**Diesel front-deck riding mower with grass catcher**

**Who and why**
- For contractors and parks crews who mow and collect around trees, beds and paths. They lose time on uncut rings and on emptying small bags.

**Goals**
- Cut at least 1,100 mm in one pass, with no uncut strip.
- Cutting height from 50 mm or less to 90 mm or more, in steps of 25 mm or less.
- Turn on the spot; at least 9 km/h forward.
- The front follows rises and dips of 60 mm while the tractor stays level.
- Collect at least 300 L. The catcher tips 45° or more, with no more than 250 N at the hand when full.
- Four hours' mowing on one tank at 60% engine load.

**Limits**
- Pass a 1,450 mm gateway; fit a 2,800 mm trailer bed, wheels in any position.
- No more than 550 kg with a full tank and empty catcher.
- Driver up to 100 kg; ruts and kerbs give 2 g shocks.
- Outdoors all year: wet grass, dust, stones, fertiliser.

**Safety standard for ride-on mowers**
- Blade tips below 96.5 m/s.
- Blades at rest within 7 s of disengaging.
- The engine stops if the driver leaves the seat with blades or drive engaged.

**Must use**
- Our fleet diesel: 15.6 kW at 3,600 rpm, 12 V. It has four M10 feet on a 180 mm square, 132 mm below the crankshaft, and a 20 mm keyed output shaft.

**Volume and supply**
- 1,000 a year.
- We are a grounds-machinery maker with machining, cutting, forming, welding and painting in house. Outside firms supply castings, forgings, plastics in any process, gears, springs, heat treatment and plating, and we buy catalogue drive, hydraulic and electrical units.

---

**What the ground does to it**

The worst loads come from 2 g shocks with the catcher full. The engine and catcher sit behind the drive axle, so I allow 200 kg on the tail wheels, or 4 kN in a shock. The seat is centred over the drive axle, so the driver hardly loads the tail.

The tail wheels trail 81 mm behind their spindle. That puts 4 kN × 81 mm = 322 N m into a 25 mm bar, or 210 MPa, and 287 MPa if one wheel takes it all, so spindle and fork are S355. The fork's crown has yet to be worked out for that. The tail beam, one 40 × 60 × 3 mm tube, sees 4 kN × 0.315 m over 8.5 cm³, or 148 MPa, which S235 carries. The same tube makes the rails, cross members and caster arms.

**Turning without leaving a ring**

A steered tail wheel is the simple choice. At this 1.14 m wheelbase and 70° of lock, it turns the machine about a point 0.41 m from the centreline, practically the inner drive wheel. That isn't turning on the spot. Two hydrostatic transaxles, one per wheel, can drive the wheels in opposite directions while the tail wheels swivel freely.

Belts bring the hydrostats to engine speed. With 30:1 behind them the wheels turn at 120 rpm, which on 456 mm tyres is 10.3 km/h. Springs pull both controls forward against cams on a friction-held speed lever. Each steering lever pulls its own side back through neutral at 6° to astern at 9°.

**Two blades that must not meet**

One 1,100 mm blade would need a housing about 0.45 m deeper than two smaller ones, and would take the machine from 2.52 m to nearly 3 m long. Two blades on 610 mm centres keep the deck 660 mm deep.

To leave no strip between them their circles overlap by 24 mm. Belts could slip and let them collide, so a bought gear drive holds them a quarter turn apart and turns them in opposite senses. Both throw rearward in the middle, where the duct starts.

The belt from the engine reduces 3,600 to 2,700 rpm. On a 635 mm circle that gives 90 m/s at the tips. The blades are hardened 42CrMo4.

**A deck that floats but stays driven**

The deck hangs in a carrier with two casters in front and two arms hinged just ahead of the drive axle. The hinges lie at the height of the drive shaft, so floating barely bends the shaft, and its two halves telescope to make up length. Slots in the arms allow 6° up and 5° down: 92 mm and 77 mm at the casters. Two long springs move some of the deck's weight onto the drive wheels.

Four pins with cross holes 20 mm apart set the cut at 42, 62, 82 or 102 mm. Clips through the holes need no tools.

**Getting wet grass up and back**

The catcher floor is 635 mm above the ground, behind the seat and over the engine. Throwing the grass there with the blades alone would need a long, steep tunnel that wet grass can block. I use a short sliding duct to a 267 mm paddle blower at 3,600 rpm, whose rim runs at 50 m/s, and a straight chute upwards.

The chute ends 3 mm below the catcher floor, so the box tips away from it with nothing to disconnect.

**Emptying**

The box tips 50° about pivots almost above the trailing tail axle, which keeps the load from pulling the machine over backwards. The door rises first on four arms, with gas springs that hold it shut and open. A further 700 N gas spring helps to lift the box.

**Stopping the blades**

An over-centre lever presses an idler into the blade belt. Releasing it slackens the belt and lets a spring-applied 16 N m brake act on the gearbox. Blades, blower and pulleys come to about 0.18 kg m² at the gearbox, which turns at 298 rad/s when the engine runs at 3,800 rpm without load: 0.18 × 298 rad/s ÷ 16 N m = 3.4 s. A brake of 8 N m would take 6.7 s, too close to the 7 s allowed. The blower intake leaves no room for a wider brake, so two friction discs give the torque at 105 mm diameter. At 60 mm long it clears the duct by 6 mm. A module reads the seat, clutch and neutral switches and cuts the fuel.

**Making a thousand a year**

- **Frames:** sawn and drilled tube, MIG-welded in jigs and powder coated. Sleeves carry the clamp of the M10 bolts through the tube walls.
- **Sheet parts:** laser cut and bent, each in one thickness, which avoids press dies at this volume.
- **Catcher and tank:** rotomoulded HDPE, 5 and 4 mm thick. Injection tools for a box this size would serve too few parts. Moulding asks for generous radii, and ribs on the large flats. Box and door are moulded closed and their waste rims cut off. Steel plates spread the hinge loads, and a steel shield lies between muffler and floor.
- **Pulleys:** only two sizes, 100 and 130 mm, five of each, turned and keyed.
- **Bought:** engine, transaxles, gearboxes, drive shaft, wheels, bearings, belts, seat, gas springs, electrics and fasteners.

**Order of assembly**

The welded chassis takes the tail fork, blower, gearbox, engine, transaxles and jackshaft. The endless belts are hung on their shafts before these go in. Controls follow, then the body with seat and panel, the tank and the battery. The deck is built aside with its arms, rolled in from the front and pinned to the duct and the chassis. Drive wheels, bumper and catcher come last.

**Check against the brief**

- **Cut width:** met, 1,244 mm, with 24 mm overlap.
- **Cutting height:** met, 42 to 102 mm in 20 mm steps.
- **Turning and speed:** met, 10.3 km/h at rated engine speed.
- **Ground following:** met, 92 mm up and 77 mm down.
- **Catcher volume:** met, about 0.60 × 0.68 × 0.845 m, or 340 L.
- **Tip angle:** met, 50°.
- **Tipping effort:** missed. About 45 kg of box and 68 kg of grass at 0.4 m, less 98 N m from the gas spring, leave about 500 N at the handle. A spring much stronger would raise the empty box by itself, so meeting this needs a powered lift. A 12 V actuator of 5 kN must replace the gas spring, locked out while the blades are engaged; its mounts have to be worked out. This load takes 443 N m ÷ 0.14 m = 3.2 kN, and the rest would lift nearly twice the grass, should it be wetter than I assume.
- **Fuel:** met on paper. 17.6 L at about 3.1 L/h gives over five hours.
- **Gateway and trailer:** met, 1,274 mm wide and at most about 2,525 mm long with the wheels swivelled outwards.
- **Mass:** to be weighed; I estimate 480 kg.
- **Driver and shocks:** to be tested, above all the seat's 3 mm deck sheet and the tail load.
- **Tip speed:** met, 90 m/s at 3,600 rpm. The limit is reached at about 3,870 rpm, so on each machine we set the governor's stop to 3,800 rpm without load, or 95 m/s, and seal it, at some cost in full-load power.
- **Blade stop:** to be tested; the calculated 3.4 s leaves more than half of the 7 s in hand.
- **Seat interlock:** to be tested.
- **Fleet diesel:** met, with slots for its four M10 feet 180 mm apart, 132 mm below the crankshaft, and 20 mm keyed pulleys.
- **Weather, dust and fertiliser:** not shown. Grass will scour the blower's paint and the jackshaft is only blackened, so both need a lasting finish and a corrosion test.

**Weak spots still open**

- A single B-section belt on a 100 mm pulley, where 125 mm is the usual least, drives both blades and blower. In heavy grass it may slip before the engine is fully loaded. Before release it needs larger pulleys or more belts, sized from the maker's ratings.
- The catcher's round 111 mm inlet covers the corners of the rectangular chute, where wet grass may catch. It must be cut to the chute's shape.
- The spout is fixed, so the box may fill unevenly, and nothing signals that it's full. It needs a level switch, and mowing trials to show that it takes 300 L.
- Bolt heads under the engine clear the ground by only 69 mm. Which kerbs it must cross is still to be asked of the buyer; higher ones need the engine, gearbox and blower raised.

**Heavy box**

The model that follows still has the lift spring. This holds up its release, because 500 N is twice what the brief allows.

design.py (build123d, millimetres) builds the pieces and their assembly, and ends with product, the parts list, where each made piece names the folder of its shop programs. Its other words: bodies: what moves as one, the first standing still; joins: how the copies of a body hold; joints: a tree, each at 0 in the pose drawn; stops: copies that meet at the end of a range; loops: pins that close a linkage; couples: gears, screws, belts and cables; rolls: how it runs on the floor; springs: their two ends; cables: drawn only; order: each copy with the way it comes from, and how far; show: about six seconds of the product at work; along: threaded on before the wire is fixed; bends: pressed aside as the other moves; carries: the load of its use; yearly: how many are made in a year; spec: the ratings, loads, sizes and flows of such a product. Part 1 of 4:

FILE: design.py
"""Diesel riding mower with a front deck and a tipping grass catcher. +x is forward, -y the driver's right."""
from functools import cache
from math import acos, asin, atan2, cos, degrees, hypot, radians, sin, tan

from build123d import *


X, Y, Z = Vector(1, 0, 0), Vector(0, 1, 0), Vector(0, 0, 1)
SIDE, END, TOP = Plane.XZ, Plane.YZ, Plane.XY
CUT, TRIM = Mode.SUBTRACT, Mode.INTERSECT
SIDES = (-1, 1)  # right, left
SHEET, WALL = 3, 3  # sheet steel, tube walls
HEXAGON = {6: (10, 4, 5.2, 7), 8: (13, 5.3, 6.8, 9.2), 10: (16, 6.4, 8.4, 11.4), 12: (18, 7.5, 10.8, 14.4)}  # flats, head, nut, locknut

# Wheels and forks
TYRE_R, TRACK, HUB_Y, STUD_CIRCLE = 228, 408, 380, 101.6  # 18x10.5-10 on four bolts, PCD 4 in
TAIL_X, TAIL_R, TAIL_LEAN, TAIL_LEG, TAIL_GAP, TAIL_T = -1059, 165, 22, 215, 300, 12  # 13x5.00-6
CASTER_X, CASTER_R, CASTER_LEAN, CASTER_LEG, CASTER_GAP = 1045, 108, 24, 122, 84  # swivels 10 clear of the deck
COLLAR_Z, SOCKET_Z, SOCKET_D, SOCKET_H, SOCKET_BORE, SPINDLE_H = 14, 23, 50, 70, 32, 96.5  # above the fork's crown
SADDLE = 15  # where a tube's sides meet the socket
CAP = [(5.5, 0), (25, 0), (25, 9), (19, 15), (11.2, 15), (5.5, 9.3)]

# Chassis
RAIL_W, RAIL_H, RAIL_Y, RAIL_Z, RAIL_REAR, RAIL_FRONT = 40, 60, 230, 320, -885, 216
INNER, OUTER, RAIL_LOW, RAIL_TOP = RAIL_Y - RAIL_W / 2, RAIL_Y + RAIL_W / 2, RAIL_Z - RAIL_H / 2, RAIL_Z + RAIL_H / 2
POST_X, POST_TOP, REST_X, FRONT_BAR_X, REAR_BAR_X = -835, 600, -325, 140, -805
SLEEVE_D, SLEEVE_WALL, SLEEVE_HOLE = 16, 2.5, 16.25  # sleeves keep bolts from crushing the tubes
BED_Z, ENGINE_BEDS, ENGINE_FEET, GEARBOX_FEET = 83, (-575, -755), (-90, 90), (-150, -90)
CRADLE_W, TIE_Z, TIE_BOLTS = 80, 98, [(x, s * 167) for s in SIDES for x in (-58, -32)]
AXLE_BOLTS, BODY_BOLT, RADIATOR_BOLTS = (-60, 5), (-165, 332), (-740, -540)
BUMPER_Z, BUMPER_BOLTS, ROLLER = 578, (-868, -802), (-1215, 325)

# Drive line
CRANK, GEARBOX, JACK, HYDRO = (-665, 215), (-260, 190), (-265, 455), (-105, 400)  # x, z of the cross shafts
PTO_Y, PTO_Z, BLOWER_Y, BLOWER_Z = -118, GEARBOX[1], 50, 240
PTO_LANE, GROUND_LANE, HYDRO_LANE, BLOWER_LANE, BEARING_Y = -228, -190, 14, -516, 130
SMALL_D, LARGE_D, RIM_W, HUB_D, HUB_W, GROOVE, GROOVE_DEPTH = 100, 130, 24, 45, 14, (17, 7.4), 14  # B section V-belts
BORE, SHAFT, KEY_W, KEYWAY_W, KEY_L, KEY_SEAT, KEY_TOP, KEY_AT = 20, 19.96, 6, 6.06, 28, 6.5, 12.8, 7  # DIN 6885 keys
BEARING_BOLTS, BLOWER_FRONT, BLOWER_W, SCROLL_R, WHEEL_D, DISC_T, CHUTE_W, CHUTE_TOP = 45, -345, 100, 141, 267, 8, 105, 632
BLOWER_BACK, BLOWER_FEET, BLOWER_SLIDE, INTAKE_L = BLOWER_FRONT - BLOWER_W, (-25, 25), 7, 24
BLOWER_TIES = [(-70, -132), (70, -132), (150, 0), (-24, 200), (-24, 340)]
AXLE_RATIO = 30  # hydrostat at full stroke and gear axle together

# Controls
CLUTCH, CLUTCH_D, CLUTCH_THROW, CLUTCH_ON, CLUTCH_SWING = (-252, 360), 14, 150, -113.5, 46  # the crank stops past centre
IDLER_SPRING, SPRING_HOOK = [(-411, 283), (-411, 417)], [(-235, RAIL_TOP), (-235, 450), (-264, 450), (-264, 410)]  # holds the clutch off
IDLER_PIVOT, IDLER, IDLER_R, IDLER_ARM_Y = (-600, RAIL_Z), (-368, 205), 30, -264
CLUTCH_ROD = [(0, 54, 0), (0, -173, 0), (50, -173, 77), (195, -153, 154), (305, -153, 154)]
STEER, STEER_Y, STEER_SWING, STEER_PIN, HANDLE_AT, HANDLE_SCREWS = (200, 325), 81, 9, (20, -68), (60, 330), (15, 37)
TRUNNION, CONTROL_EYE, SPRING_EYE = (40, 335), (20, 72), (128, 378)
SPEED, SPEED_Y, SPEED_SWING, STOP_BAR, KNOB = (55, 390), -229, 11, (14, 60), (-30, 305)
NEUTRAL, CAM_D, CAM_W, CAM_THROW = 6, 34, 16, 3  # levers and control arms: full ahead at 0, neutral at 6, astern beyond
SENSORS, MODULE = [(-208, -250.5, 254), (25, SPEED_Y + 5, 445)], (-420, 241.5, 385)  # clutch off, speed lever in neutral

# Body, seat and tank
BODY_TOP, BODY_REAR, NOSE = 549, -300, [(196, 547.5), (269, 455), (224, 330)]
FENDER, FENDER_W = [(-222, 487), (-206, 510), (190, 510), (252, 445), (228, 355)], 92
SEAT_X, SEAT_Y, SEAT_Z = (-130, 130), 150, BODY_TOP + 8
LAMP_X, LAMP_Y, LAMP_Z, LAMP_FEET = -203, 378, 712, (185, 215)
GUARD = [(-15, -70, 3), (78, -70, 3), (112, -70, 112), (112, 70, 112), (78, 70, 3), (-15, 70, 3)]
PANEL_X, PANEL_L, PANEL = 0, 360, [(262, 580), (262, 630), (318, 698), (344, 676), (344, 640)]
LOOM = (300, 590)  # where the wires leave the panel
GAUGES, KEY_SWITCH, LAMP_SWITCH, PULL_KNOBS = (-130, -60), 140, 0, (45, 90)
TANK_AT, TANK, TANK_WALL, FILLER, FITTINGS = (-472, -394, 188), (376, 134, 392), 4, 0, (-135, -90)
NECK_D, NECK_H, NECK_WASTE, RIM_WASTE = 52, 20, 10, 30  # the waste is cut off the mouldings
TANK_TOP, TANK_POST_X, CLAMP_BOLT = TANK_AT[2] + TANK[2], -275.6, (-245, -394)
INTAKE, INTAKE_AT, INTAKE_D = [(-270, 0, 0), (0, 0, 0), (0, 0, 215)], (-255, -333, TANK_TOP + 5 + 22.5), 45
BATTERY_AT, BATTERY = (-380, OUTER + 69.4, 203), (196, 132, 165)  # group U1
BATTERY_BOLT = BATTERY[0] / 2 + 3.3

# Deck and carrier
DECK_X, BLADE_Y, DECK_R, DECK_LOW, DECK_TOP, CUT_Z = 560, 305, 328, 45, 150, 62
BLADE_L, BLADE_W, BLADE_T, BLADE_EDGE, BEVEL = 635, 60, 5, 150, 30
DRIVE_FEET = [(x, s * y) for s in SIDES for x, y in ((-38, 345), (38, 265))]
FLOAT, FLOAT_RANGE, FLOAT_STOP = (110, PTO_Z), (-5, 6), 60
SHAFT_JOINTS, YOKE_L = (-126, 424), 78
CARRIER_Y, CARRIER_Z, CARRIER_REAR, CARRIER_TUBE = 425, 226, 326, 40
RISER_X, RISER_LOW, RISER_H, RISER_LEAN, CASTER_ARM_Z = 818, 203, 115, 27, 278
STUB_X, STUB_END, BAR_X, BAR_Z, REAR_PIN_Y, FRONT_PIN_Y, STAND_Y, STAND_Z = 405, 160, 850, 246, 190, 325, 189, 242
HITCH, HITCH_LOCK, LUG_Y = (362, 284), (325, 228), (264, 348)
HEIGHT_STEP, HEIGHT_HOLE, HEIGHT_RANGE = 20, 58, (-20, 45)  # cuts at 42, 62, 82 and 102
CLIP_LEG, CLIP_PULL = 40, 80
DUCT_AT, DUCT_RISE, DUCT_L, DUCT_W, DUCT_H = (250, BLOWER_Y, 97), 14, 625, 120, 80
DUCT_PLACE = Pos(DUCT_AT) * Rot(0, DUCT_RISE, 0)
DUCT_PIN = (DUCT_PLACE * Pos(-35, 0, -DUCT_H / 2 - 10)).position
DUCT_NOTCH = (BLOWER_Y - DUCT_W / 2 - 1, BLOWER_Y + DUCT_W / 2 + 1 + BLOWER_SLIDE)
DECK_HANDLE = [(-130, 0, 0), (-98, 0, 0), (-70, 0, 55), (70, 0, 55), (98, 0, 0), (130, 0, 0)]
DECK_PULL = [(0, -45, 0), (0, -45, 45), (105, -45, 45), (105, 45, 45), (0, 45, 45), (0, 45, 0)]
BRACKET, SPRING_TOP, SPRING_FOOT = (305, 536), (305, 28, 524), (320, 175, 220)

# Catcher, measured from its pivot
PIVOT, TIP, FLOOR, CREASE, HALF_W, TUMBLE, SKIN = (-1150, 0, 620), 50, 15, 310, 372, 10, 5
BOX_L, RAKE, ROOF_Z, ROOF_FALL, CROWN_R, BOX_R, DOOR_DEPTH = 840, 7.5, 668, 4.8, 2000, 20, 112
SIDE_RIBS, ROOF_RIBS = [(452, 695), (281, 735), (150, 750)], (-195, -65, 65, 195)
FRAME_Y, FRAME_TUBE, FRAME_BOLTS = 274, 30, (60, 720)
ARM_A, ARM_B, ARM_C, ARM_D = (270, 550), (30, 438), (-10, 209), (264, 410)  # upper arm A-B, lower arm D-C
STRUT_CRANK, CRANK_BEND, STRUT_FOOT = 48, -42, (380, 380)  # past centre, the gas springs hold the door both shut and open
DOOR_SWING, LOWER_SWING, UPPER_Y, LOWER_Y, ARM_T = 95, 78.3, 363, 387, 8
FRAME_BARS, LIFT_Y, EAR_L = (130, 370, 600), 60, 22
STRAP_RIVETS, DOOR_RIVETS = (50, 190, 280, 345, 570), (175, 260, 365, 468)
PLATE_RIVETS = [(175, 565), (222, 495), (245, 368), (445, 362), (597, 365), (753, 365), (100, 372), (592, 555)]
COVER_AT, COVER_LEAN, COVER_RIVETS = (352, 455), 20, [(62, 65), (62, -72), (-62, -72)]
HATCH, HATCH_SIZE, SPOUT_Y = (-185, 482), (215, 160), -35
HATCH_RIVETS = [(-50, 70), (50, 70), (-50, -70), (50, -70), (-97, 0), (97, 0)]
SPOUT_RIVETS = [(-31, 513), (14, 513), (81, 545), (173, 545)]
HOLE_SAW = 111.1  # 4 3/8 in
VENT, VENT_Z, VENT_RIVETS = (500, 160), 170, [(y, z) for y in (-265, 265) for z in (-70, 70)]
GRAB_AT, GRAB = (680, 62), [(-105, 0, 0), (-105, 0, 38), (105, 0, 38), (105, 0, 0)]


# ---- Features

def polar(r, angle, about=(0, 0)):
    return about[0] + r * cos(radians(angle)), about[1] + r * sin(radians(angle))


def span(a, b):
    """Distance and direction from a to b."""
    return hypot(b[0] - a[0], b[1] - a[1]), degrees(atan2(b[1] - a[1], b[0] - a[0]))


def xz(point, y=0):
    return Vector(point[0], y, point[1])


def at(point, way=Z):
    """A place whose z axis points the given way; its x axis points forward, or up if z does."""
    return Plane(point, Z if abs(Vector(way).normalized().X) > 0.9 else X - way * (way.X / way.dot(way)), way).location


def origin_at(point, part):
    return Part([part.solid().moved(Pos(-Vector(point)))])


def rect(w, h, x=0, y=0):
    return [(x - w / 2, y - h / 2), (x + w / 2, y - h / 2), (x + w / 2, y + h / 2), (x - w / 2, y + h / 2)]


def pad(plane, outline, depth, r=0, mode=Mode.ADD):
    """An outline with corners of radius r, extruded evenly to both sides of its plane."""
    with BuildSketch(plane) as s:
        Polygon(*outline, align=None)
        if r:
            fillet(s.vertices(), r)
    extrude(s.sketch, depth / 2, both=True, mode=mode)


def slot(plane, a, b, width, depth, mode=Mode.ADD):
    length, angle = span(a, b)
    with BuildSketch(plane) as s, Locations(polar(length / 2, angle, a)):
        SlotCenterToCenter(length, width, angle)
    extrude(s.sketch, depth / 2, both=True, mode=mode)


def fold(plane, path, t, width, r=None):
    """A strip bent along its middle line, with inside radius r."""
    with BuildSketch(plane) as s:
        with BuildLine():
            FilletPolyline(*path, radius=(r or 1.25 * t) + t / 2)
        trace(line_width=t)
    extrude(s.sketch, width / 2, both=True)


def tube(plane, w, h, length, wall=WALL):
    """Box section from the plane along its normal."""
    with BuildSketch(plane) as s:
        RectangleRounded(w, h, 2 * wall)
        RectangleRounded(w - 2 * wall, h - 2 * wall, wall, mode=CUT)
    extrude(s.sketch, length)


def cylinder(d, start, way, length, mode=Mode.ADD):
    add(Solid.make_cylinder(d / 2, length, Plane(start, z_dir=way)), mode=mode)


def drill(d, way, *points, depth=2000):
    """Holes that reach half the depth to each side of the points."""
    add([Solid.make_cylinder(d / 2, depth, Plane(Vector(p) - way * depth / 2, z_dir=way)) for p in points], mode=CUT)


def block(x, y, z, r=0, mode=Mode.ADD):
    (x0, x1), (y0, y1), (z0, z1) = sorted(x), sorted(y), sorted(z)
    box = Solid.make_box(x1 - x0, y1 - y0, z1 - z0, Plane((x0, y0, z0)))
    add(box.fillet(r, box.edges()) if r else box, mode=mode)


def spin(profile, r=0):
    """A profile of (radius, height) revolved about z."""
    with BuildSketch(SIDE) as s:
        Polygon(*profile, align=None)
        if r:
            fillet(s.vertices().filter_by(lambda v: v.X > 0), r)
    revolve(s.sketch, Axis.Z)


def wire(d, path, r, wall=0):
    with BuildLine() as line:
        FilletPolyline(*path, radius=r)
    with BuildSketch(Plane(line.line @ 0, z_dir=line.line % 0)) as s:
        Circle(d / 2)
        if wall:
            Circle(d / 2 - wall, mode=CUT)
    sweep(s.sketch, line.line)


def hexagon(flats, z, height, mode=Mode.ADD):
    with BuildSketch(TOP.offset(z)) as s:
        RegularPolygon(flats / 2, 6, major_radius=False)
    extrude(s.sketch, height, mode=mode)


def keyways(*stations):
    """Key seats in a shaft along z, on its +x side."""
    for z in stations:
        slot(END.offset(KEY_SEAT + 5), (0, z - (KEY_L - KEY_W) / 2), (0, z + (KEY_L - KEY_W) / 2), KEY_W, 10, CUT)


def pipe(d, wall, length):
    with BuildPart() as p:
        cylinder(d, (0, 0, 0), Z, length)
        drill(d - 2 * wall, Z, (0, 0, 0))
    return p.part


def tapped_bar(length, thread, ends):
    """Round bar of 20, tapped at the given ends."""
    with BuildPart() as p:
        cylinder(20, (0, 0, 0), Z, length)
        drill(thread, Z, *[(0, 0, z) for z in ends], depth=56)
    return p.part


# ---- Chassis

RAIL_BOLTS = [STEER, BODY_BOLT, *[(x, RAIL_Z) for x in RADIATOR_BOLTS]]


def make_rail():
    with BuildPart() as p:
        tube(END.offset(RAIL_REAR), RAIL_W, RAIL_H, RAIL_FRONT - RAIL_REAR)
        drill(SLEEVE_HOLE, Y, *[(x, 0, z - RAIL_Z) for x, z in RAIL_BOLTS])
        drill(20.25, Y, (IDLER_PIVOT[0], 0, 0))
        drill(SLEEVE_HOLE, Z, *[(x, 0, 0) for x in AXLE_BOLTS])
    return p.part


def make_crush_sleeve():
    return pipe(SLEEVE_D, SLEEVE_WALL, RAIL_W)


def make_axle_sleeve():
    return pipe(SLEEVE_D, SLEEVE_WALL, RAIL_H)


def make_pivot_sleeve():
    return pipe(SLEEVE_D, SLEEVE_WALL, FRAME_TUBE + 2)


def make_cross_member():
    with BuildPart() as p:
        tube(SIDE.offset(-INNER), RAIL_W, RAIL_H, 2 * INNER)
    return p.part


def make_rear_post():
    with BuildPart() as p:
        tube(TOP, 100, RAIL_W, POST_TOP - RAIL_TOP)
        drill(SLEEVE_HOLE, Y, *[(x - POST_X, 0, BUMPER_Z - RAIL_TOP) for x in BUMPER_BOLTS])
    return p.part


def make_rest_post():
    with BuildPart() as p:
        tube(TOP, 40, 40, 235)
    return p.part


def make_tail_beam():
    length = REAR_BAR_X - RAIL_W / 2 - TAIL_X
    with BuildPart() as p:
        tube(END.offset(SADDLE), RAIL_W, RAIL_H, length - SADDLE)
        drill(SOCKET_D, Z, (0, 0, 0))
    return p.part


def make_cradle():  # the engine slides in its slots to tension the ground belt
    top, y = RAIL_LOW - BED_Z, OUTER - 4
    with BuildPart() as p:
        fold(END, [(-y, top), (-y, -4), (y, -4), (y, top)], 8, CRADLE_W, 15)
        drill(11, Z, (0, GEARBOX_FEET[0], 0))
        for y in ENGINE_FEET:
            slot(TOP, (-6, y), (6, y), 11, 30, CUT)
    return p.part


def make_axle_tie():  # keeps the wheel loads from splaying the transaxles
    with BuildPart() as p:
        pad(TOP.offset(-4), rect(50, 388, -45), 8, 5)
        drill(11, Z, *TIE_BOLTS)
    return p.part


def make_skid():  # the blower slides in its slots to tension its belt
    rear, front = ENGINE_BEDS[0] + CRADLE_W / 2 - BLOWER_BACK, GEARBOX[0] - CRADLE_W / 2 - BLOWER_BACK
    with BuildPart() as p:
        pad(TOP.offset(-4), rect(front - rear, 100, (front + rear) / 2), 8)
        for y in BLOWER_FEET:
            slot(TOP, (-40, y), (-40, y + BLOWER_SLIDE), 9, 30, CUT)
    return p.part


def make_bearing_plate():  # slots tension the hydrostat belts
    low = RAIL_Z + RAIL_W / 2 - JACK[1]
    with BuildPart() as p:
        pad(SIDE, [(-22, low), (22, low), (60, -25), (60, 36), (-60, 36), (-60, -25)], 6)
        slot(SIDE, (0, -5), (0, 50), 30, 20, CUT)
        for s in SIDES:
            slot(SIDE, (s * BEARING_BOLTS, -6), (s * BEARING_BOLTS, 20), 11, 20, CUT)
    return p.part


TIP_STOP = polar(hypot(45, 25), TIP + degrees(atan2(-25, -45)))  # meets the tail of the catcher frame


def make_catcher_stay():
    with BuildPart() as p:
        pad(SIDE, [(-13, 13), (13, 13), (22, -40), (355, -115), (355, -170), (-34, -72), (-34, -35), (-14, -15)], 8, 10)
        drill(10.5, Y, (0, 0, 0))
        drill(20.25, Y, xz(TIP_STOP))
    return p.part


BUMPER = [(x, s * y) for s in (1, -1) for x, y in [(60, OUTER + 3), (-72, OUTER + 3), (ROLLER[0] - POST_X - 45, ROLLER[1] + 40)][::s]]


def make_bumper():
    with BuildPart() as p:
        fold(TOP, BUMPER, 6, 44, 30)
        drill(11, Y, *[(x - POST_X, 0, 0) for x in BUMPER_BOLTS], depth=2 * OUTER + 30)
    return p.part


def make_roller_plate():
    with BuildPart() as p:
        cylinder(80, (0, 0, 0), -Z, 6)
        drill(12.5, Z, (0, 0, 0))
    return p.part


def make_roller_sleeve():
    return pipe(SLEEVE_D, 1.5, 33)


def make_louvre_panel():
    with BuildPart() as p:
        pad(SIDE, rect(235, 170), SHEET, 6)
        for x in range(-70, 100, 40):
            slot(SIDE, (x, -50), (x, 55), 12, 10, CUT)
    return p.part


def make_spring_eye():
    with BuildPart() as p:
        pad(SIDE, [(4, RAIL_TOP - SPRING_EYE[1]), (26, RAIL_TOP - SPRING_EYE[1]), (18, 0), (4, 0)], 4)
        slot(SIDE, (0, 0), (13, -3), 11, 4)
        drill(4, Y, (1, 0, 0))
    return p.part


def make_pivot_post():
    return tapped_bar(60, 8, [60])


# ---- Forks

def fork_line(gap, leg, t):
    y = (gap + t) / 2
    return [(-y, -leg - 22), (-y, -t / 2), (y, -t / 2), (y, -leg - 22)]


def fork(gap, leg, width, t, r, hole):
    with BuildPart() as p:
        fold(END, fork_line(gap, leg, t), t, width, r)
        drill(hole, Y, (0, 0, -leg))
    return p.part


def make_tail_fork():
    return fork(TAIL_GAP, TAIL_LEG, 60, TAIL_T, 80, 11)


def make_caster_fork():
    return fork(CASTER_GAP, CASTER_LEG, 50, 6, 8, 12.5)


def spindle(lean):
    with BuildPart() as p:
        cylinder(25, (0, 0, SPINDLE_H), -Z, SPINDLE_H + 20)
        split(bisect_by=TOP.rotated((0, lean, 0)))
        drill(10, Z, (0, 0, SPINDLE_H), depth=50)
    return p.part


def make_tail_spindle():
    return spindle(TAIL_LEAN)


def make_caster_spindle():
    return spindle(CASTER_LEAN)


def make_spindle_collar():
    return pipe(40, 7.3, 6)


def make_socket():
    return pipe(SOCKET_D, (SOCKET_D - SOCKET_BORE) / 2, SOCKET_H)


def make_spindle_cap():
    with BuildPart() as p:
        spin(CAP)
    return p.part


def make_tail_axle():
    return tapped_bar(TAIL_GAP, 10, [0, TAIL_GAP])


# ---- Drive line

def pulley(d):
    r, w, (mouth, root) = d / 2, RIM_W / 2, (g / 2 for g in GROOVE)
    with BuildPart() as p:
        spin([(BORE / 2, -w), (r, -w), (r, -mouth), (r - GROOVE_DEPTH, -root), (r - GROOVE_DEPTH, root), (r, mouth), (r, w),
              (HUB_D / 2, w), (HUB_D / 2, w + HUB_W), (BORE / 2, w + HUB_W)])
        pad(TOP, rect(KEY_TOP, KEYWAY_W, KEY_TOP / 2), 100, mode=CUT)
        cylinder(8, (0, 0, w + HUB_W / 2), -X, HUB_D, CUT)
    return p.part


def make_small_pulley():
    return pulley(SMALL_D)


def make_large_pulley():
    return pulley(LARGE_D)


JACK_KEYS = (GROUND_LANE + KEY_AT, -HYDRO_LANE - KEY_AT, HYDRO_LANE + KEY_AT)


def make_jackshaft():
    with BuildPart() as p:
        cylinder(SHAFT, (0, 0, GROUND_LANE - 12), Z, BEARING_Y + 47 - GROUND_LANE)
        keyways(*JACK_KEYS)
    return p.part


BLOWER_KEY = BLOWER_BACK - BLOWER_LANE + KEY_AT


def make_blower_shaft():
    with BuildPart() as p:
        cylinder(SHAFT, (0, 0, -22), Z, BLOWER_KEY + 41)
        keyways(BLOWER_KEY)
    return p.part


def make_blower_disc():
    with BuildPart() as p:
        cylinder(WHEEL_D, (0, 0, 0), Z, DISC_T)
        drill(20.3, Z, (0, 0, 0))
    return p.part


def make_blower_paddle():
    with BuildPart() as p:
        pad(SIDE, [(28, 0), (WHEEL_D / 2 - 1, 0), (WHEEL_D / 2 - 1, 77), (100, 77), (86, 32), (28, 25)], 4)
    return p.part


def blower_plate(t):
    r, top = SCROLL_R + 16, CHUTE_TOP - BLOWER_Z
    with BuildPart() as p:
        cylinder(2 * r + 6, (0, 0, 0), X, t)
        pad(END.offset(t / 2), [(-r + 8, 0), (-10, 0), (-10, top), (-r + 8, top)], t)
        block((-1, 9), (-r, r), (-r + 9, top), mode=TRIM)
        drill(6.6, X, *[(0, y, z) for y, z in BLOWER_TIES])
    return p.part

def make_blower_back():
    low = BED_Z - BLOWER_Z + 2.5
    with BuildPart() as p:
        add(Pos(-5, 0, 0) * blower_plate(5))
        block((-9, 1), (-52, 52), (low, low + 16), mode=CUT)
        fold(SIDE, [(-2.5, low + 40), (-2.5, low), (-58, low)], 5, 90)
        drill(32, X, (0, 0, 0))
        drill(11, X, *[(0, s * BEARING_BOLTS, 0) for s in SIDES])
        drill(9, Z, *[(-40, y, 0) for y in BLOWER_FEET])
    return p.part


def make_blower_face():
    with BuildPart() as p:
        add(blower_plate(SHEET))
        drill(180, X, (0, 0, 0))
    return p.part

TONGUE = degrees(acos((CHUTE_W - SCROLL_R) / (SCROLL_R + SHEET)))


def make_scroll():
    r = SCROLL_R + SHEET / 2
    with BuildPart() as p:
        with BuildSketch(END):
            with BuildLine():
                Line((-r, CHUTE_TOP - BLOWER_Z), (-r, 0))
                CenterArc((0, 0), r, 180, 180 + TONGUE)
            trace(line_width=SHEET)
        extrude(amount=BLOWER_W)
    return p.part


def make_chute_wall():
    with BuildPart() as p:
        block((0, BLOWER_W), (0, -SHEET), (0, CHUTE_TOP - BLOWER_Z - SCROLL_R + 4))
    return p.part


def make_blower_intake():
    return pipe(200, 2, INTAKE_L)


THROAT_X = BLOWER_FRONT + SHEET + INTAKE_L
THROAT = Vector(THROAT_X + SHEET, BLOWER_Y, DUCT_AT[2] + (DUCT_AT[0] - THROAT_X - SHEET) * tan(radians(DUCT_RISE)) - DUCT_H / 2 / cos(radians(DUCT_RISE)))


def make_intake_cover():  # the duct slides on the lower edge of its throat
    with BuildPart() as p:
        cylinder(200, (0, 0, 0), X, SHEET)
        pad(END, rect(DUCT_W + 2, DUCT_H + 7, 0, THROAT.Z - BLOWER_Z + (DUCT_H + 7) / 2), 20, 3, CUT)
    return p.part


# ---- Controls

CLUTCH_PINS = [polar(CLUTCH_THROW, CLUTCH_ON + swing, CLUTCH) for swing in (0, CLUTCH_SWING)]


def make_clutch_lever():
    with BuildPart() as p:
        wire(CLUTCH_D, CLUTCH_ROD, 28)
        drill(4, X, (0, CLUTCH_ROD[0][1] - 6, 0), depth=20)
    return p.part


def make_clutch_sleeve():
    return pipe(20, 2.8, 45)


def make_clutch_crank():
    pin = polar(CLUTCH_THROW, CLUTCH_ON)
    with BuildPart() as p:
        slot(SIDE, (0, 0), pin, 28, 8)
        drill(CLUTCH_D + 0.3, Y, (0, 0, 0))
        drill(8, Y, xz(pin))
    return p.part


def make_idler_arm():  # the ends of the long slot stop the lever, the short one sets the belt's tension
    (near, angle), (far, _) = (span(IDLER_PIVOT, pin) for pin in CLUTCH_PINS)
    idler, eye = ((x - IDLER_PIVOT[0], z - IDLER_PIVOT[1]) for x, z in (IDLER, IDLER_SPRING[0]))
    slack, tight = polar(8, 75, idler), polar(-8, 75, idler)
    with BuildPart() as p:
        slot(SIDE, (0, 0), polar(far, angle), 34, 6)
        slot(SIDE, polar(250, angle), tight, 48, 6)
        slot(SIDE, eye, polar(20, -90, eye), 13, 6)
        slot(SIDE, polar(near, angle), polar(far, angle), 10.3, 20, CUT)
        slot(SIDE, slack, tight, 10.3, 20, CUT)
        drill(10.3, Y, (0, 0, 0))
        drill(5, Y, xz(eye))
    return p.part


def make_spring_hook():
    with BuildPart() as p:
        fold(END, SPRING_HOOK, 6, 12, 7)
        drill(5, Y, xz((0, IDLER_SPRING[1][1]), IDLER_ARM_Y), depth=20)
    return p.part


IDLER_PULL = [xz(end, IDLER_ARM_Y) for end in IDLER_SPRING]


def make_idler_spring():
    return coil(20, 2.5, *IDLER_PULL)


def make_steering_shaft():
    return tapped_bar(2 * INNER, 10, [0, 2 * INNER])


def make_steering_hub():
    return pipe(26.9, 3.2, INNER - 1)


def make_steering_lever():
    x, z = HANDLE_AT
    with BuildPart() as p:
        pad(SIDE, [(-13, 0), (12, 0), (x - 2, 165), (x + 12, z - 10), (x + 12, z + 52), (x - 12, z + 52), (x - 12, z - 10), (x - 27, 170)], 8)
        slot(SIDE, (0, 0), STEER_PIN, 24, 8)
        cylinder(39, (0, -4, 0), Y, 8)
        drill(27.2, Y, (0, 0, 0))
        drill(8, Y, xz(STEER_PIN))
        drill(6, Y, *[(x, 0, z + up) for up in HANDLE_SCREWS])
    return p.part


HANDLE = [(0, 0), (0, 98), (-70, 98)]


def handle_strip(t, width):
    with BuildPart() as p:
        fold(END, HANDLE, t, width, 10 - t / 2)
    return p.part


def make_steering_handle():
    with BuildPart() as p:
        add(handle_strip(4, 20))
        drill(6.6, Y, *[(0, 0, z) for z in HANDLE_SCREWS])
    return p.part


LINK_FRONT = (STEER[0] + STEER_PIN[0], STEER[1] + STEER_PIN[1])
LINK_REAR = (TRUNNION[0] + STEER_PIN[0], TRUNNION[1] + STEER_PIN[1])


def make_steering_link():
    rear = (LINK_REAR[0] - LINK_FRONT[0], LINK_REAR[1] - LINK_FRONT[1])
    with BuildPart() as p:
        slot(SIDE, (0, 0), rear, 24, 6)
        drill(10.3, Y, (0, 0, 0), xz(rear))
    return p.part


def make_speed_tab():
    with BuildPart() as p:
        pad(SIDE, [(-25, RAIL_TOP - SPEED[1]), (25, RAIL_TOP - SPEED[1]), (18, 18), (-18, 18)], 6)
        drill(10.3, Y, (0, 0, 0))
    return p.part


def make_speed_lever():
    x, z = KNOB
    with BuildPart() as p:
        pad(SIDE, [(-20, -18), (20, -18), (34, 66), (0, 130), (0, 215), (x + 14, z - 12), (x + 7, z), (x + 7, z + 22), (x - 7, z + 22),
                   (x - 7, z), (x - 12, z - 12), (-28, 215), (-28, 130), (-20, 60)], 6, 3)
        drill(10.3, Y, (0, 0, 0))
        drill(16.3, Y, xz(STOP_BAR))
    return p.part


def make_stop_bar():  # sets the forward limit of both hydrostats
    with BuildPart() as p:
        cylinder(16, (0, 0, 0), Z, STEER_Y + 15 - SPEED_Y + 3)
    return p.part


def make_trim_cam():  # turned on the stop bar, it sets neutral and straight running for its side
    with BuildPart() as p:
        cylinder(CAM_D, (0, 0, -CAM_W / 2), Z, CAM_W)
        drill(16.25, Z, (0, CAM_THROW, 0))
        cylinder(8, (0, 0, 0), -Y, CAM_D, CUT)
    return p.part


def make_sensor_tab():
    with BuildPart() as p:
        pad(TOP.offset(SHEET / 2), rect(24, 117, 0, -46.5), SHEET, 4)
        drill(12.5, Z, (0, 0, 0))
    return p.part


def make_module_plate():
    with BuildPart() as p:
        block((-60, 60), (0, SHEET), (RAIL_TOP - MODULE[2], 25))
        drill(6.6, Y, (-47, 0, 0), (47, 0, 0))
    return p.part


def coil(outer, wire_d, a, b):
    return pipe(outer, wire_d, (Vector(a) - Vector(b)).length)


STEER_SPRING = [xz(TRUNNION) + xz(CONTROL_EYE), xz(SPRING_EYE)]


def make_steering_spring():
    return coil(16, 1.8, *STEER_SPRING)


# ---- Body

NOSE_PLANE = Plane(xz(NOSE[0]), xz(NOSE[1]) - xz(NOSE[0]), xz(polar(1, span(*NOSE[:2])[1] + 90)))


def make_body_top():
    with BuildPart() as p:
        fold(SIDE, [(BODY_REAR, NOSE[0][1]), *NOSE], SHEET, 2 * OUTER, 10)
        for s in SIDES:
            slot(NOSE_PLANE, (31.5, s * STEER_Y), (85, s * STEER_Y), 44, 20, CUT)
            drill(9, Z, *[(x, s * SEAT_Y, BODY_TOP) for x in SEAT_X], *[(LAMP_X, s * y, BODY_TOP) for y in LAMP_FEET], depth=20)
            drill(7, NOSE_PLANE.z_dir, *[NOSE_PLANE.from_local_coords((x, s * y)) for x, y in ((25, 222), (92, 222), (92, 150))], depth=20)
        pad(TOP.offset(BODY_TOP), [(-35, SPEED_Y - 5), (55.3, SPEED_Y - 5), (55.3, SPEED_Y + 5), (-35, SPEED_Y + 5)], 20, 1, CUT)
    return origin_at((0, 0, BODY_TOP), p.part)


def make_body_side():
    with BuildPart() as p:
        pad(SIDE, [(BODY_REAR, BODY_TOP), (197, BODY_TOP), (271, 455), (218, 308), (-184, 308), (-205, 430), (BODY_REAR, 430)], SHEET, 10)
        drill(11, Y, xz(STEER), xz(BODY_BOLT))
    return origin_at((0, 0, BODY_TOP), p.part)


def fender(side):
    knee, tip = FENDER[-2:]
    length, angle = span(knee, tip)
    with BuildPart() as p:
        fold(SIDE, FENDER, SHEET, FENDER_W, 8)
        pad(Plane(xz(knee), xz(tip) - xz(knee), xz(polar(1, angle + 90))), [(45, side * 47), (length + 1, side * 47), (length + 1, -side * 30)], 10, mode=CUT)
    return origin_at((0, 0, FENDER[1][1]), p.part)


def make_right_fender():
    return fender(-1)


def make_left_fender():
    return fender(1)


def make_spring_bracket():
    x0, (x1, z) = 215, BRACKET
    with BuildPart() as p:
        fold(END, [(-48, -75), (-48, 2), (48, 2), (48, -75)], 4, 260)
        pad(SIDE, [(x0 - x1, 10), (20, 10), (20, -14), (-24, -14), (-45, -70), (x0 - x1, -70)], 200, mode=TRIM)
        for s in SIDES:
            block((-24, 30), (s * 39, s * 60), (-20, 10), mode=CUT)
        split(bisect_by=Plane(NOSE_PLANE.offset(SHEET / 2).origin - (x1, 0, z), z_dir=NOSE_PLANE.z_dir))
    return p.part


def make_latch_ear():
    with BuildPart() as p:
        pad(SIDE, [(-24, -18), (24, -18), (9, 11), (-9, 11)], 4)
        drill(9, Y, (0, 0, 0))
    return p.part


def make_latch_hook():
    with BuildPart() as p:
        slot(SIDE, (0, 0), (58, 0), 30, 6)
        slot(SIDE, (26, 2), (58, -2), 11, 20, CUT)
        drill(9, Y, (0, 0, 0))
    return p.part


def make_seat_mount():
    with BuildPart() as p:
        pad(TOP.offset(4), rect(50, 430), 8, 4)
        drill(9, Z, (0, -SEAT_Y, 0), (0, SEAT_Y, 0))
    return p.part


def make_lamp_post():
    top = LAMP_Z - BODY_TOP - 3
    with BuildPart() as p:
        fold(END, [(LAMP_FEET[0] - 18, 3), (OUTER + 3, 3), (OUTER + 3, top), (LAMP_Y + 78, top)], 6, 38)
        drill(9, Z, *[(0, y, 0) for y in (*LAMP_FEET, LAMP_Y)])
    return p.part


def make_lamp_guard():
    with BuildPart() as p:
        wire(6, GUARD, 12)
    return p.part


PANEL_FACE = Plane(Vector(0, *PANEL[1]) / 2 + Vector(0, *PANEL[2]) / 2, X, Vector(0, *polar(1, span(*PANEL[1:3])[1] + 90))).offset(1)


def make_instrument_panel():
    with BuildPart() as p:
        fold(END, PANEL, 2, PANEL_L)
        for d, stations in ((52, GAUGES), (19, [KEY_SWITCH]), (12, [LAMP_SWITCH, *PULL_KNOBS])):
            drill(d + 0.5, PANEL_FACE.z_dir, *[PANEL_FACE.origin + X * x for x in stations], depth=8)
    return origin_at((0, *PANEL[0]), p.part)


def make_panel_leg():
    foot = FENDER[1][1] + SHEET / 2
    with BuildPart() as p:
        pad(END, [(259, foot), (259, 631), (318, 702), (347, 677), (347, foot)], SHEET, 2)
        drill(24, X, (0, *LOOM))
    return origin_at((0, *PANEL[0]), p.part)


# ---- Tank, intake and battery

def tank_form(inset):
    length, width, height = TANK
    with BuildPart() as p:
        block((inset - length / 2, length / 2 - inset), (inset - width / 2, width / 2 - inset), (inset, height - inset), 20 - inset)
        cylinder(NECK_D - 2 * inset, (FILLER, 0, height - 10), Z, 10 + NECK_H + NECK_WASTE - inset)
        fillet(p.edges().filter_by(GeomType.CIRCLE).group_by(Axis.Z)[-2].filter_by(lambda e: e.is_closed), 2.5 + inset)
    return p.part


def make_fuel_tank():
    with BuildPart() as p:
        add(tank_form(0))
        add(tank_form(TANK_WALL), mode=CUT)
        split(bisect_by=TOP.offset(TANK[2] + NECK_H), keep=Keep.BOTTOM)
        drill(12, Z, *[(x, 0, TANK[2]) for x in FITTINGS], depth=20)
    return p.part


def make_tank_tray():
    y = TANK[1] / 2 + 2
    with BuildPart() as p:
        fold(END, [(-y, 110), (-y, -1.5), (y, -1.5), (y, 110)], SHEET, TANK[0] - 40)
        drill(9, Y, (10, 0, 68))
    return p.part


def make_tank_strap():
    x, y = TANK[0] / 2 + 2.9, TANK[1] / 2 + 6
    with BuildPart() as p:
        fold(TOP, [(-x, -OUTER - TANK_AT[1]), (-x, -y), (x, -y), (x, 55)], 5, 60, 12)
    return p.part


def make_tank_post():
    y, top = CLAMP_BOLT[1], TANK_TOP - RAIL_TOP - 3
    with BuildPart() as p:
        pad(END, [(-215, 0), (-215, 70), (-335, 70), (-360, 120), (y + 20, top - 30), (y - 20, top - 30), (y - 20, -76), (-335, -76), (-320, 30), (-OUTER, 30), (-OUTER, 0)], 6)
        fold(SIDE.offset(-y), [(0, top - 40), (0, top), (48, top)], 6, 40)
        drill(9, Z, (CLAMP_BOLT[0] - TANK_POST_X, y, top), depth=20)
    return origin_at((0, -RAIL_Y, 0), p.part)


def make_tank_clamp():
    with BuildPart() as p:
        pad(TOP.offset(2.5), [(16, -20), (16, 20), (-55, 20), (-75, 82), (-125, 82), (-125, 50), (-80, 20), (-80, -45), (-45, -45), (-30, -20)], 5, 6)
        drill(9, Z, (0, 0, 0))
    return p.part


def make_intake_tube():
    with BuildPart() as p:
        wire(INTAKE_D, INTAKE, 70, 2)
    return p.part


def make_battery_tray():
    y = BATTERY[1] / 2 + 1.9
    with BuildPart() as p:
        fold(END, [(-y, 140), (-y, -1.5), (y, -1.5), (y, 40)], SHEET, BATTERY[0] + 60)
        drill(6.6, Z, *[(s * BATTERY_BOLT, 0, 0) for s in SIDES])
    return p.part


def make_battery_bar():
    with BuildPart() as p:
        slot(TOP.offset(2), (-BATTERY_BOLT, 0), (BATTERY_BOLT, 0), 22, 4)
        drill(6.6, Z, *[(s * BATTERY_BOLT, 0, 0) for s in SIDES])
    return p.part


# ---- Deck

DECK_H = DECK_TOP - SHEET - DECK_LOW


def make_deck_top():
    with BuildPart() as p:
        slot(TOP.offset(-SHEET / 2), (0, -BLADE_Y), (0, BLADE_Y), 2 * DECK_R, SHEET)
        drill(54, Z, (0, -BLADE_Y, 0), (0, BLADE_Y, 0))
        drill(11, Z, *DRIVE_FEET)
    return p.part


def half_ring(r, t, height):
    with BuildPart() as p:
        with BuildSketch():
            with BuildLine():
                CenterArc((0, 0), r - t / 2, 0, 180)
            trace(line_width=t)
        extrude(amount=height)
    return p.part


def make_deck_skirt():
    return half_ring(DECK_R, SHEET, DECK_H)


def make_deck_band():
    return half_ring(DECK_R + 4, 4, 28)


def make_front_band():
    with BuildPart() as p:
        block((0, 4), (-BLADE_Y, BLADE_Y), (0, 28))
    return p.part


def make_deck_front():
    with BuildPart() as p:
        block((0, -SHEET), (-BLADE_Y, BLADE_Y), (0, DECK_H))
    return p.part


def make_deck_rear():
    with BuildPart() as p:
        block((0, SHEET), (-BLADE_Y, BLADE_Y), (0, DECK_H))
        block((-1, 9), DUCT_NOTCH, (9, DECK_H + 1), mode=CUT)
    return p.part


def make_duct():
    with BuildPart() as p:
        tube(END.offset(-DUCT_L), DUCT_W, DUCT_H, DUCT_L, 2)
    return p.part


def make_duct_sleeve():
    return pipe(20, 2.8, DUCT_W)


def make_duct_spacer():  # clamped between the ears, it leaves the duct free to swing and slide
    return pipe(14, 1.5, DUCT_NOTCH[1] - DUCT_NOTCH[0])


def make_duct_ear():
    wall = DECK_X - DECK_R - DUCT_PIN.X
    with BuildPart() as p:
        pad(SIDE, [(-13, -12), (wall, -12), (wall, 34), (-13, 11)], 6)
        drill(10.5, Y, (0, 0, 0))
    return p.part


def make_deck_rib():
    with BuildPart() as p:
        pad(SIDE, [(0, 0), (235, 0), (235, 10), (200, 28), (0, 28)], 6)
    return p.part


def make_deflector():
    with BuildPart() as p:
        fold(TOP, [(-42, 2.4), (-42, -42), (42, 1.1)], SHEET, 50)
    return p.part


def make_deck_handle():
    with BuildPart() as p:
        wire(10, DECK_HANDLE, 15)
    return p.part


def make_deck_pull():
    with BuildPart() as p:
        wire(10, DECK_PULL, 15)
    return p.part


def make_hanger_pin():
    with BuildPart() as p:
        cylinder(20, (0, 0, 0), Z, 158)
        drill(4.2, Y, *[(0, 0, HEIGHT_HOLE + k * HEIGHT_STEP) for k in range(5)])
    return p.part


COVER_Y, COVER_H = 190, 86


def make_gear_cover():
    with BuildPart() as p:
        fold(SIDE, [(-62, COVER_H - 20), (-62, COVER_H - 1), (22, COVER_H - 1), (62, 45), (62, 3)], 2, 680)
        drill(9, Z, *[(0, y, 0) for y in (-COVER_Y, COVER_Y)])
    return p.part


def blade_blank(side):
    # Two cutting edges lead, two wings trail and lift the grass
    w, t, tip = BLADE_W / 2, BLADE_T, BLADE_L / 2 - 2
    with BuildPart() as p:
        pad(TOP.offset(t / 2), rect(2 * tip - 220, BLADE_W), t)
        for s in SIDES:
            trail = s * side
            fold(END.offset(s * (tip - 50)), [(-trail * w, t / 2), (trail * 8, t / 2), (trail * (w + 6), 18)], t, 100, 10)
            pad(TOP.offset(t / 2), rect(12, w, s * (tip - 105), -trail * w / 2), t)
        pad(TOP, rect(26.3, 20.3), 20, 3, CUT)
    return p.part


def blade(side):
    run = BLADE_T / tan(radians(BEVEL))
    with BuildPart() as p:
        add(blade_blank(side))
        for s in SIDES:
            lead = -s * side
            pad(END.offset(s * BLADE_L / 2), [(lead * BLADE_W / 2, 0.5), (lead * BLADE_W / 2, BLADE_T + 0.5), (lead * (BLADE_W / 2 - run), BLADE_T + 0.5)], 2 * BLADE_EDGE, mode=CUT)
    return p.part


def make_right_blade():
    return blade(-1)


def make_left_blade():
    return blade(1)


# ---- Carrier

RISER_SLOPE = tan(radians(RISER_LEAN))
RISER_HALF = 50 / cos(radians(RISER_LEAN))
RISER_FACE = xz(polar(1, -RISER_LEAN))


def make_carrier_tube():
    length = RISER_X - RISER_HALF + (CARRIER_Z - RISER_LOW) * RISER_SLOPE - CARRIER_REAR
    with BuildPart() as p:
        tube(END, CARRIER_TUBE, CARRIER_TUBE, length + 30)
        split(bisect_by=Plane((length, 0, 0), z_dir=RISER_FACE), keep=Keep.BOTTOM)
    return p.part


def make_riser():
    with BuildPart() as p:
        tube(TOP.offset(-50), 100, 50, 250)
        for z, keep in ((0, Keep.TOP), (RISER_H, Keep.BOTTOM)):
            split(bisect_by=TOP.rotated((0, -RISER_LEAN, 0)).offset(z), keep=keep)
    return p.part


def make_riser_cap():
    with BuildPart() as p:
        pad(TOP.offset(SHEET / 2), rect(110, 48), SHEET, 5)
    return p.part


def make_caster_arm():
    rear = RISER_X + RISER_HALF + (CASTER_ARM_Z - RISER_LOW) * RISER_SLOPE - CASTER_X
    with BuildPart() as p:
        tube(END.offset(-200), RAIL_W, RAIL_H, 200 - SADDLE)
        split(bisect_by=Plane((rear, 0, 0), z_dir=RISER_FACE))
        drill(SOCKET_D, Z, (0, 0, 0))
    return p.part


def make_carrier_bar():
    half = CARRIER_Y - 25
    with BuildPart() as p:
        tube(SIDE.offset(-half), CARRIER_TUBE, CARRIER_TUBE, 2 * half)
        drill(22, Z, *[(0, s * FRONT_PIN_Y, 0) for s in SIDES])
        drill(SLEEVE_HOLE, X, *[(0, s * STAND_Y, STAND_Z - BAR_Z) for s in SIDES])
    return p.part

def make_carrier_stub():
    with BuildPart() as p:
        tube(SIDE.offset(CARRIER_TUBE / 2 - CARRIER_Y), CARRIER_TUBE, CARRIER_TUBE, CARRIER_Y - CARRIER_TUBE / 2 - STUB_END)
        drill(22, Z, (0, REAR_PIN_Y, 0))
    return p.part


def make_hitch_lug():
    with BuildPart() as p:
        pad(SIDE, [(-105, -20), (-20, -20), (-20, 20), (12, 20), (-30, 76), (-52, 78), (-105, 22)], 6)
        drill(13, Y, *[(x - STUB_X, 0, z - CARRIER_Z) for x, z in (HITCH, HITCH_LOCK)])
    return p.part


def make_hitch_sleeve():
    return pipe(34, 10.5, LUG_Y[1] - LUG_Y[0] - 6)

def make_deck_arm():
    hitch, lock = ((x - FLOAT[0], z - FLOAT[1]) for x, z in (HITCH, HITCH_LOCK))
    stop = DECK_TOP + HEIGHT_RANGE[1] - FLOAT[1]
    with BuildPart() as p:
        pad(SIDE, [(-24, -24), (85, -24), (108, stop), (215, stop), (hitch[0] + 18, 24), (hitch[0] + 18, hitch[1] + 18), (hitch[0] - 16, hitch[1] + 18), (175, 58), (90, 44), (-24, 28)], 10, 14)
        slot(SIDE, *[polar(FLOAT_STOP, -angle) for angle in FLOAT_RANGE], 16.8, 30, CUT)
        drill(16.3, Y, (0, 0, 0))
        drill(13, Y, xz(hitch), xz(lock))
    return p.part


def make_arm_mount():
    with BuildPart() as p:
        pad(SIDE, [(-25, -22), (FLOAT_STOP + 20, -22), (FLOAT_STOP + 20, RAIL_LOW - FLOAT[1]), (-45, RAIL_LOW - FLOAT[1])], 12)
        drill(12, Y, (0, 0, 0), (FLOAT_STOP, 0, 0))
    return p.part


def make_footrest():
    with BuildPart() as p:
        fold(SIDE, [(-56, -20), (-36, 1.5), (24, 1.5), (40, -12)], SHEET, 520)
    return p.part


def make_deck_stand():
    y = STAND_Y
    with BuildPart() as p:
        pad(END, [(-y - 15, 18), (-y - 15, -195), (y + 15, -195), (y + 15, 18), (y - 15, 18), (y - 15, -172), (15 - y, -172), (15 - y, 18)], 6, 5)
        drill(11, X, (0, -y, 0), (0, y, 0))
    return p.part


def make_stand_spacer():
    return pipe(18, 3.5, 26)


def spring_ends(s):
    return [Vector(x, s * y, z) for x, y, z in (SPRING_TOP, SPRING_FOOT)]


def spring_lug(outline):
    with BuildPart() as p:
        pad(TOP, outline, 6)
        cylinder(22, (0, 0, -3), Z, 6)
        drill(8, Z, (0, -1, 0))
    return p.part


def make_spring_hanger():
    return spring_lug([(-11, 0), (-14, -11.8), (14, -11.8), (11, 0)])


def make_spring_tab():
    reach = STUB_X - CARRIER_TUBE / 2 - SPRING_FOOT[0]
    return spring_lug([(-11, 0), (-11, -22), (30, -22), (reach, -7), (reach, 20), (45, 20), (24, -3), (11, -3), (11, 0)])


def make_deck_spring():
    return coil(40, 5, *spring_ends(1))


# ---- Catcher

LEAN = tan(radians(RAKE))
REAR_FACE = Plane((0, 0, FLOOR), Y, xz(polar(1, -RAKE)))
FRONT_FACE = Plane((BOX_L, 0, FLOOR), Y, xz(polar(1, RAKE)))
ROOF = Plane((0, 0, ROOF_Z), xz(polar(1, -ROOF_FALL)), xz(polar(1, 90 - ROOF_FALL)))
DOOR_RIDGE = ((CREASE - FLOOR) * LEAN - DOOR_DEPTH, CREASE)
DOOR_PLATE = -20  # from the door's rim


def flank(x, z, s=-1):
    """The place on the catcher's side wall at x and z, with z pointing out."""
    normal = Vector(0, s * cos(radians(TUMBLE)), sin(radians(TUMBLE)) * (1 if z > CREASE else -1))
    return at((x, s * (HALF_W - abs(z - CREASE) * tan(radians(TUMBLE))), z), normal)


def front(y, z):
    return Plane((BOX_L - (z - FLOOR) * LEAN, y, z), Y, FRONT_FACE.z_dir).location


def roof(x, y):
    return ROOF.location * Pos(x, 0, -CROWN_R) * Rot(-degrees(asin(y / CROWN_R)), 0, 0) * Pos(0, 0, CROWN_R)


def rim(z, ahead):
    return (z - FLOOR) * LEAN + ahead, z


def flank_line(out, low, high):
    """The right side wall from low to high in the end view, moved out."""
    grow = out / cos(radians(TUMBLE))
    return [(abs(z - CREASE) * tan(radians(TUMBLE)) - HALF_W - grow, z) for z in (low, CREASE, high)]


def pierce(d, places):
    add([place * Solid.make_cylinder(d / 2, 30, TOP.offset(-15)) for place in places], mode=CUT)


def rivet_holes(places):
    pierce(5.2, places)


def hull(inset, *ends):
    """The section of box and door between end planes, with rounded edges."""
    half = flank_line(-inset, FLOOR + inset, 800)
    with BuildPart() as p:
        pad(END.offset(300), half + [(-y, z) for y, z in half[::-1]], 1400)
        cylinder(2 * (CROWN_R - inset), ROOF.from_local_coords((-600, 0, -CROWN_R)), ROOF.x_dir, 1800, TRIM)
        for plane in ends:
            split(bisect_by=plane.offset(-inset), keep=Keep.BOTTOM)
        fillet(p.edges(), BOX_R - inset)
    return p.part


def rib(place, length, inset):
    with BuildPart(mode=Mode.PRIVATE) as p:
        with BuildSketch():
            Rectangle(length - 0.4 * inset, 41 - 0.4 * inset)
        extrude(amount=6, taper=64 + 0.2 * inset)  # flanks eased for the mould
    return place * Pos(length / 2, 0, -inset - 2) * p.part


def box_form(inset):
    with BuildPart() as p:
        add(hull(inset, FRONT_FACE, -REAR_FACE.offset(-RIM_WASTE)))
        add([rib(flank(rim(z, 48)[0], z, s), end - rim(z, 48)[0], inset) for s in SIDES for z, end in SIDE_RIBS])
        add([rib(roof(150, y), 575, inset) for y in ROOF_RIBS])
    return p.part


def cover_place(s):
    return flank(*COVER_AT, s) * Rot(0, 0, -s * COVER_LEAN)


def cover_rivets(s):
    return [cover_place(s) * Pos(x, -s * y, 0) for x, y in COVER_RIVETS]


def side_rivets(s):
    straps = [flank(*rim(z, 18), s) for z in STRAP_RIVETS]
    return straps + [flank(*GRAB_AT, s) * Pos(x, 0, 0) for x in (-82, 82)]


TOP_STRAP_X = 112
TOP_RIVETS = [roof(TOP_STRAP_X, y) for y in (-264, -88, 88, 264)]
FRONT_RIVETS = [front(*HATCH) * Pos(x, y, 0) for x, y in HATCH_RIVETS]
UPPER_WAY = span(ARM_B, ARM_A)[1]
STRUT_TOP = polar(STRUT_CRANK, UPPER_WAY + CRANK_BEND, ARM_A)
DOOR_STOP = polar(45, span(ARM_D, ARM_C)[1] - LOWER_SWING - degrees(asin(23 / 45)), ARM_D)
SHOULDER = ARM_T + 1
STRUT_Y = UPPER_Y + (ARM_T + SHOULDER) / 2
BOX_POSTS = [(ARM_A, UPPER_Y - SHOULDER / 2), (ARM_D, LOWER_Y - SHOULDER / 2), (STRUT_FOOT, UPPER_Y + ARM_T / 2), (DOOR_STOP, LOWER_Y + ARM_T / 2)]
DOOR_POSTS = [(ARM_B, UPPER_Y - SHOULDER / 2), (ARM_C, LOWER_Y - SHOULDER / 2)]
CHUTE_HOLE = (BLOWER_FRONT - BLOWER_W / 2 - PIVOT[0], BLOWER_Y - SCROLL_R + CHUTE_W / 2, FLOOR)


def post_seats(posts, s, out):
    """Where posts, which lie across the machine, pass a wall that is out from the catcher's side."""
    return [Pos(0, s * out / cos(radians(TUMBLE)), 0) * flank(*point, s) for point, _ in posts]


def make_catcher_box():
    with BuildPart() as p:
        add(box_form(0))
        add(box_form(SKIN), mode=CUT)
        split(bisect_by=REAR_FACE)
        drill(HOLE_SAW, Z, CHUTE_HOLE, depth=12)
        pierce(HOLE_SAW, [front(*HATCH)])  # inspection opening
        drill(9, Z, *[(x, s * FRAME_Y, FLOOR) for x in FRAME_BOLTS for s in SIDES], depth=20)
        rivet_holes(TOP_RIVETS + FRONT_RIVETS + [front(*spot) for spot in SPOUT_RIVETS])
        for s in SIDES:
            rivet_holes(side_rivets(s) + cover_rivets(s) + [flank(*spot, s) for spot in PLATE_RIVETS])
            pierce(24, post_seats(BOX_POSTS, s, -SKIN / 2))
    return p.part


DOOR_BACKS = [Plane(xz(DOOR_RIDGE), Y, xz(polar(1, 180 - RAKE + a))) for a in (-6.5, 6.5)]
VENT_PLANE = Plane(DOOR_BACKS[1].origin - Z * (CREASE - VENT_Z) - X * (CREASE - VENT_Z) * tan(radians(RAKE - 6.5)), Y, DOOR_BACKS[1].z_dir)


DOOR_GRAB = VENT_PLANE.location * Pos(0, 114, 0)
GRAB_RIVETS = [DOOR_GRAB * Pos(x, 0, 0) for x in (-82, 82)]


def door_form(inset):
    return hull(inset, *DOOR_BACKS, REAR_FACE.offset(RIM_WASTE))


def door_rivets(s):
    return [flank(*rim(z, DOOR_PLATE - 8), s) for z in DOOR_RIVETS]


def make_catcher_door():
    with BuildPart() as p:
        add(door_form(0))
        add(door_form(SKIN), mode=CUT)
        split(bisect_by=REAR_FACE, keep=Keep.BOTTOM)
        pierce(HOLE_SAW, [VENT_PLANE.location * Pos(y, 0, 0) for y in (-192, -64, 64, 192)])  # air outlets
        rivet_holes([VENT_PLANE.location * Pos(*spot, 0) for spot in VENT_RIVETS] + GRAB_RIVETS)
        for s in SIDES:
            rivet_holes(door_rivets(s))
            pierce(22, post_seats(DOOR_POSTS, s, -SKIN / 2))
    return p.part


def make_door_screen():
    with BuildPart() as p:
        pad(TOP.offset(SHEET / 2), rect(VENT[0] + 56, VENT[1] + 24), SHEET, 8)
        with BuildSketch(), GridLocations(10, 80, 51, 2):
            SlotOverall(72, 6, 90)
        extrude(amount=SHEET, mode=CUT)
        drill(5.2, Z, *VENT_RIVETS)
    return p.part


def flank_strip(s, low, high, outline):
    """A strip folded over the crease of the side wall, cut to an outline in the side view."""
    fold(END, [(-s * y, z) for y, z in flank_line(SHEET / 2, low, high)], SHEET, 400)
    pad(SIDE, outline, 900, mode=TRIM)


def edge_strap(s):
    with BuildPart() as p:
        flank_strip(s, 34, 598, [rim(0, 4), rim(0, 32), rim(700, 32), rim(700, 4)])
        rivet_holes(side_rivets(s))
    return p.part
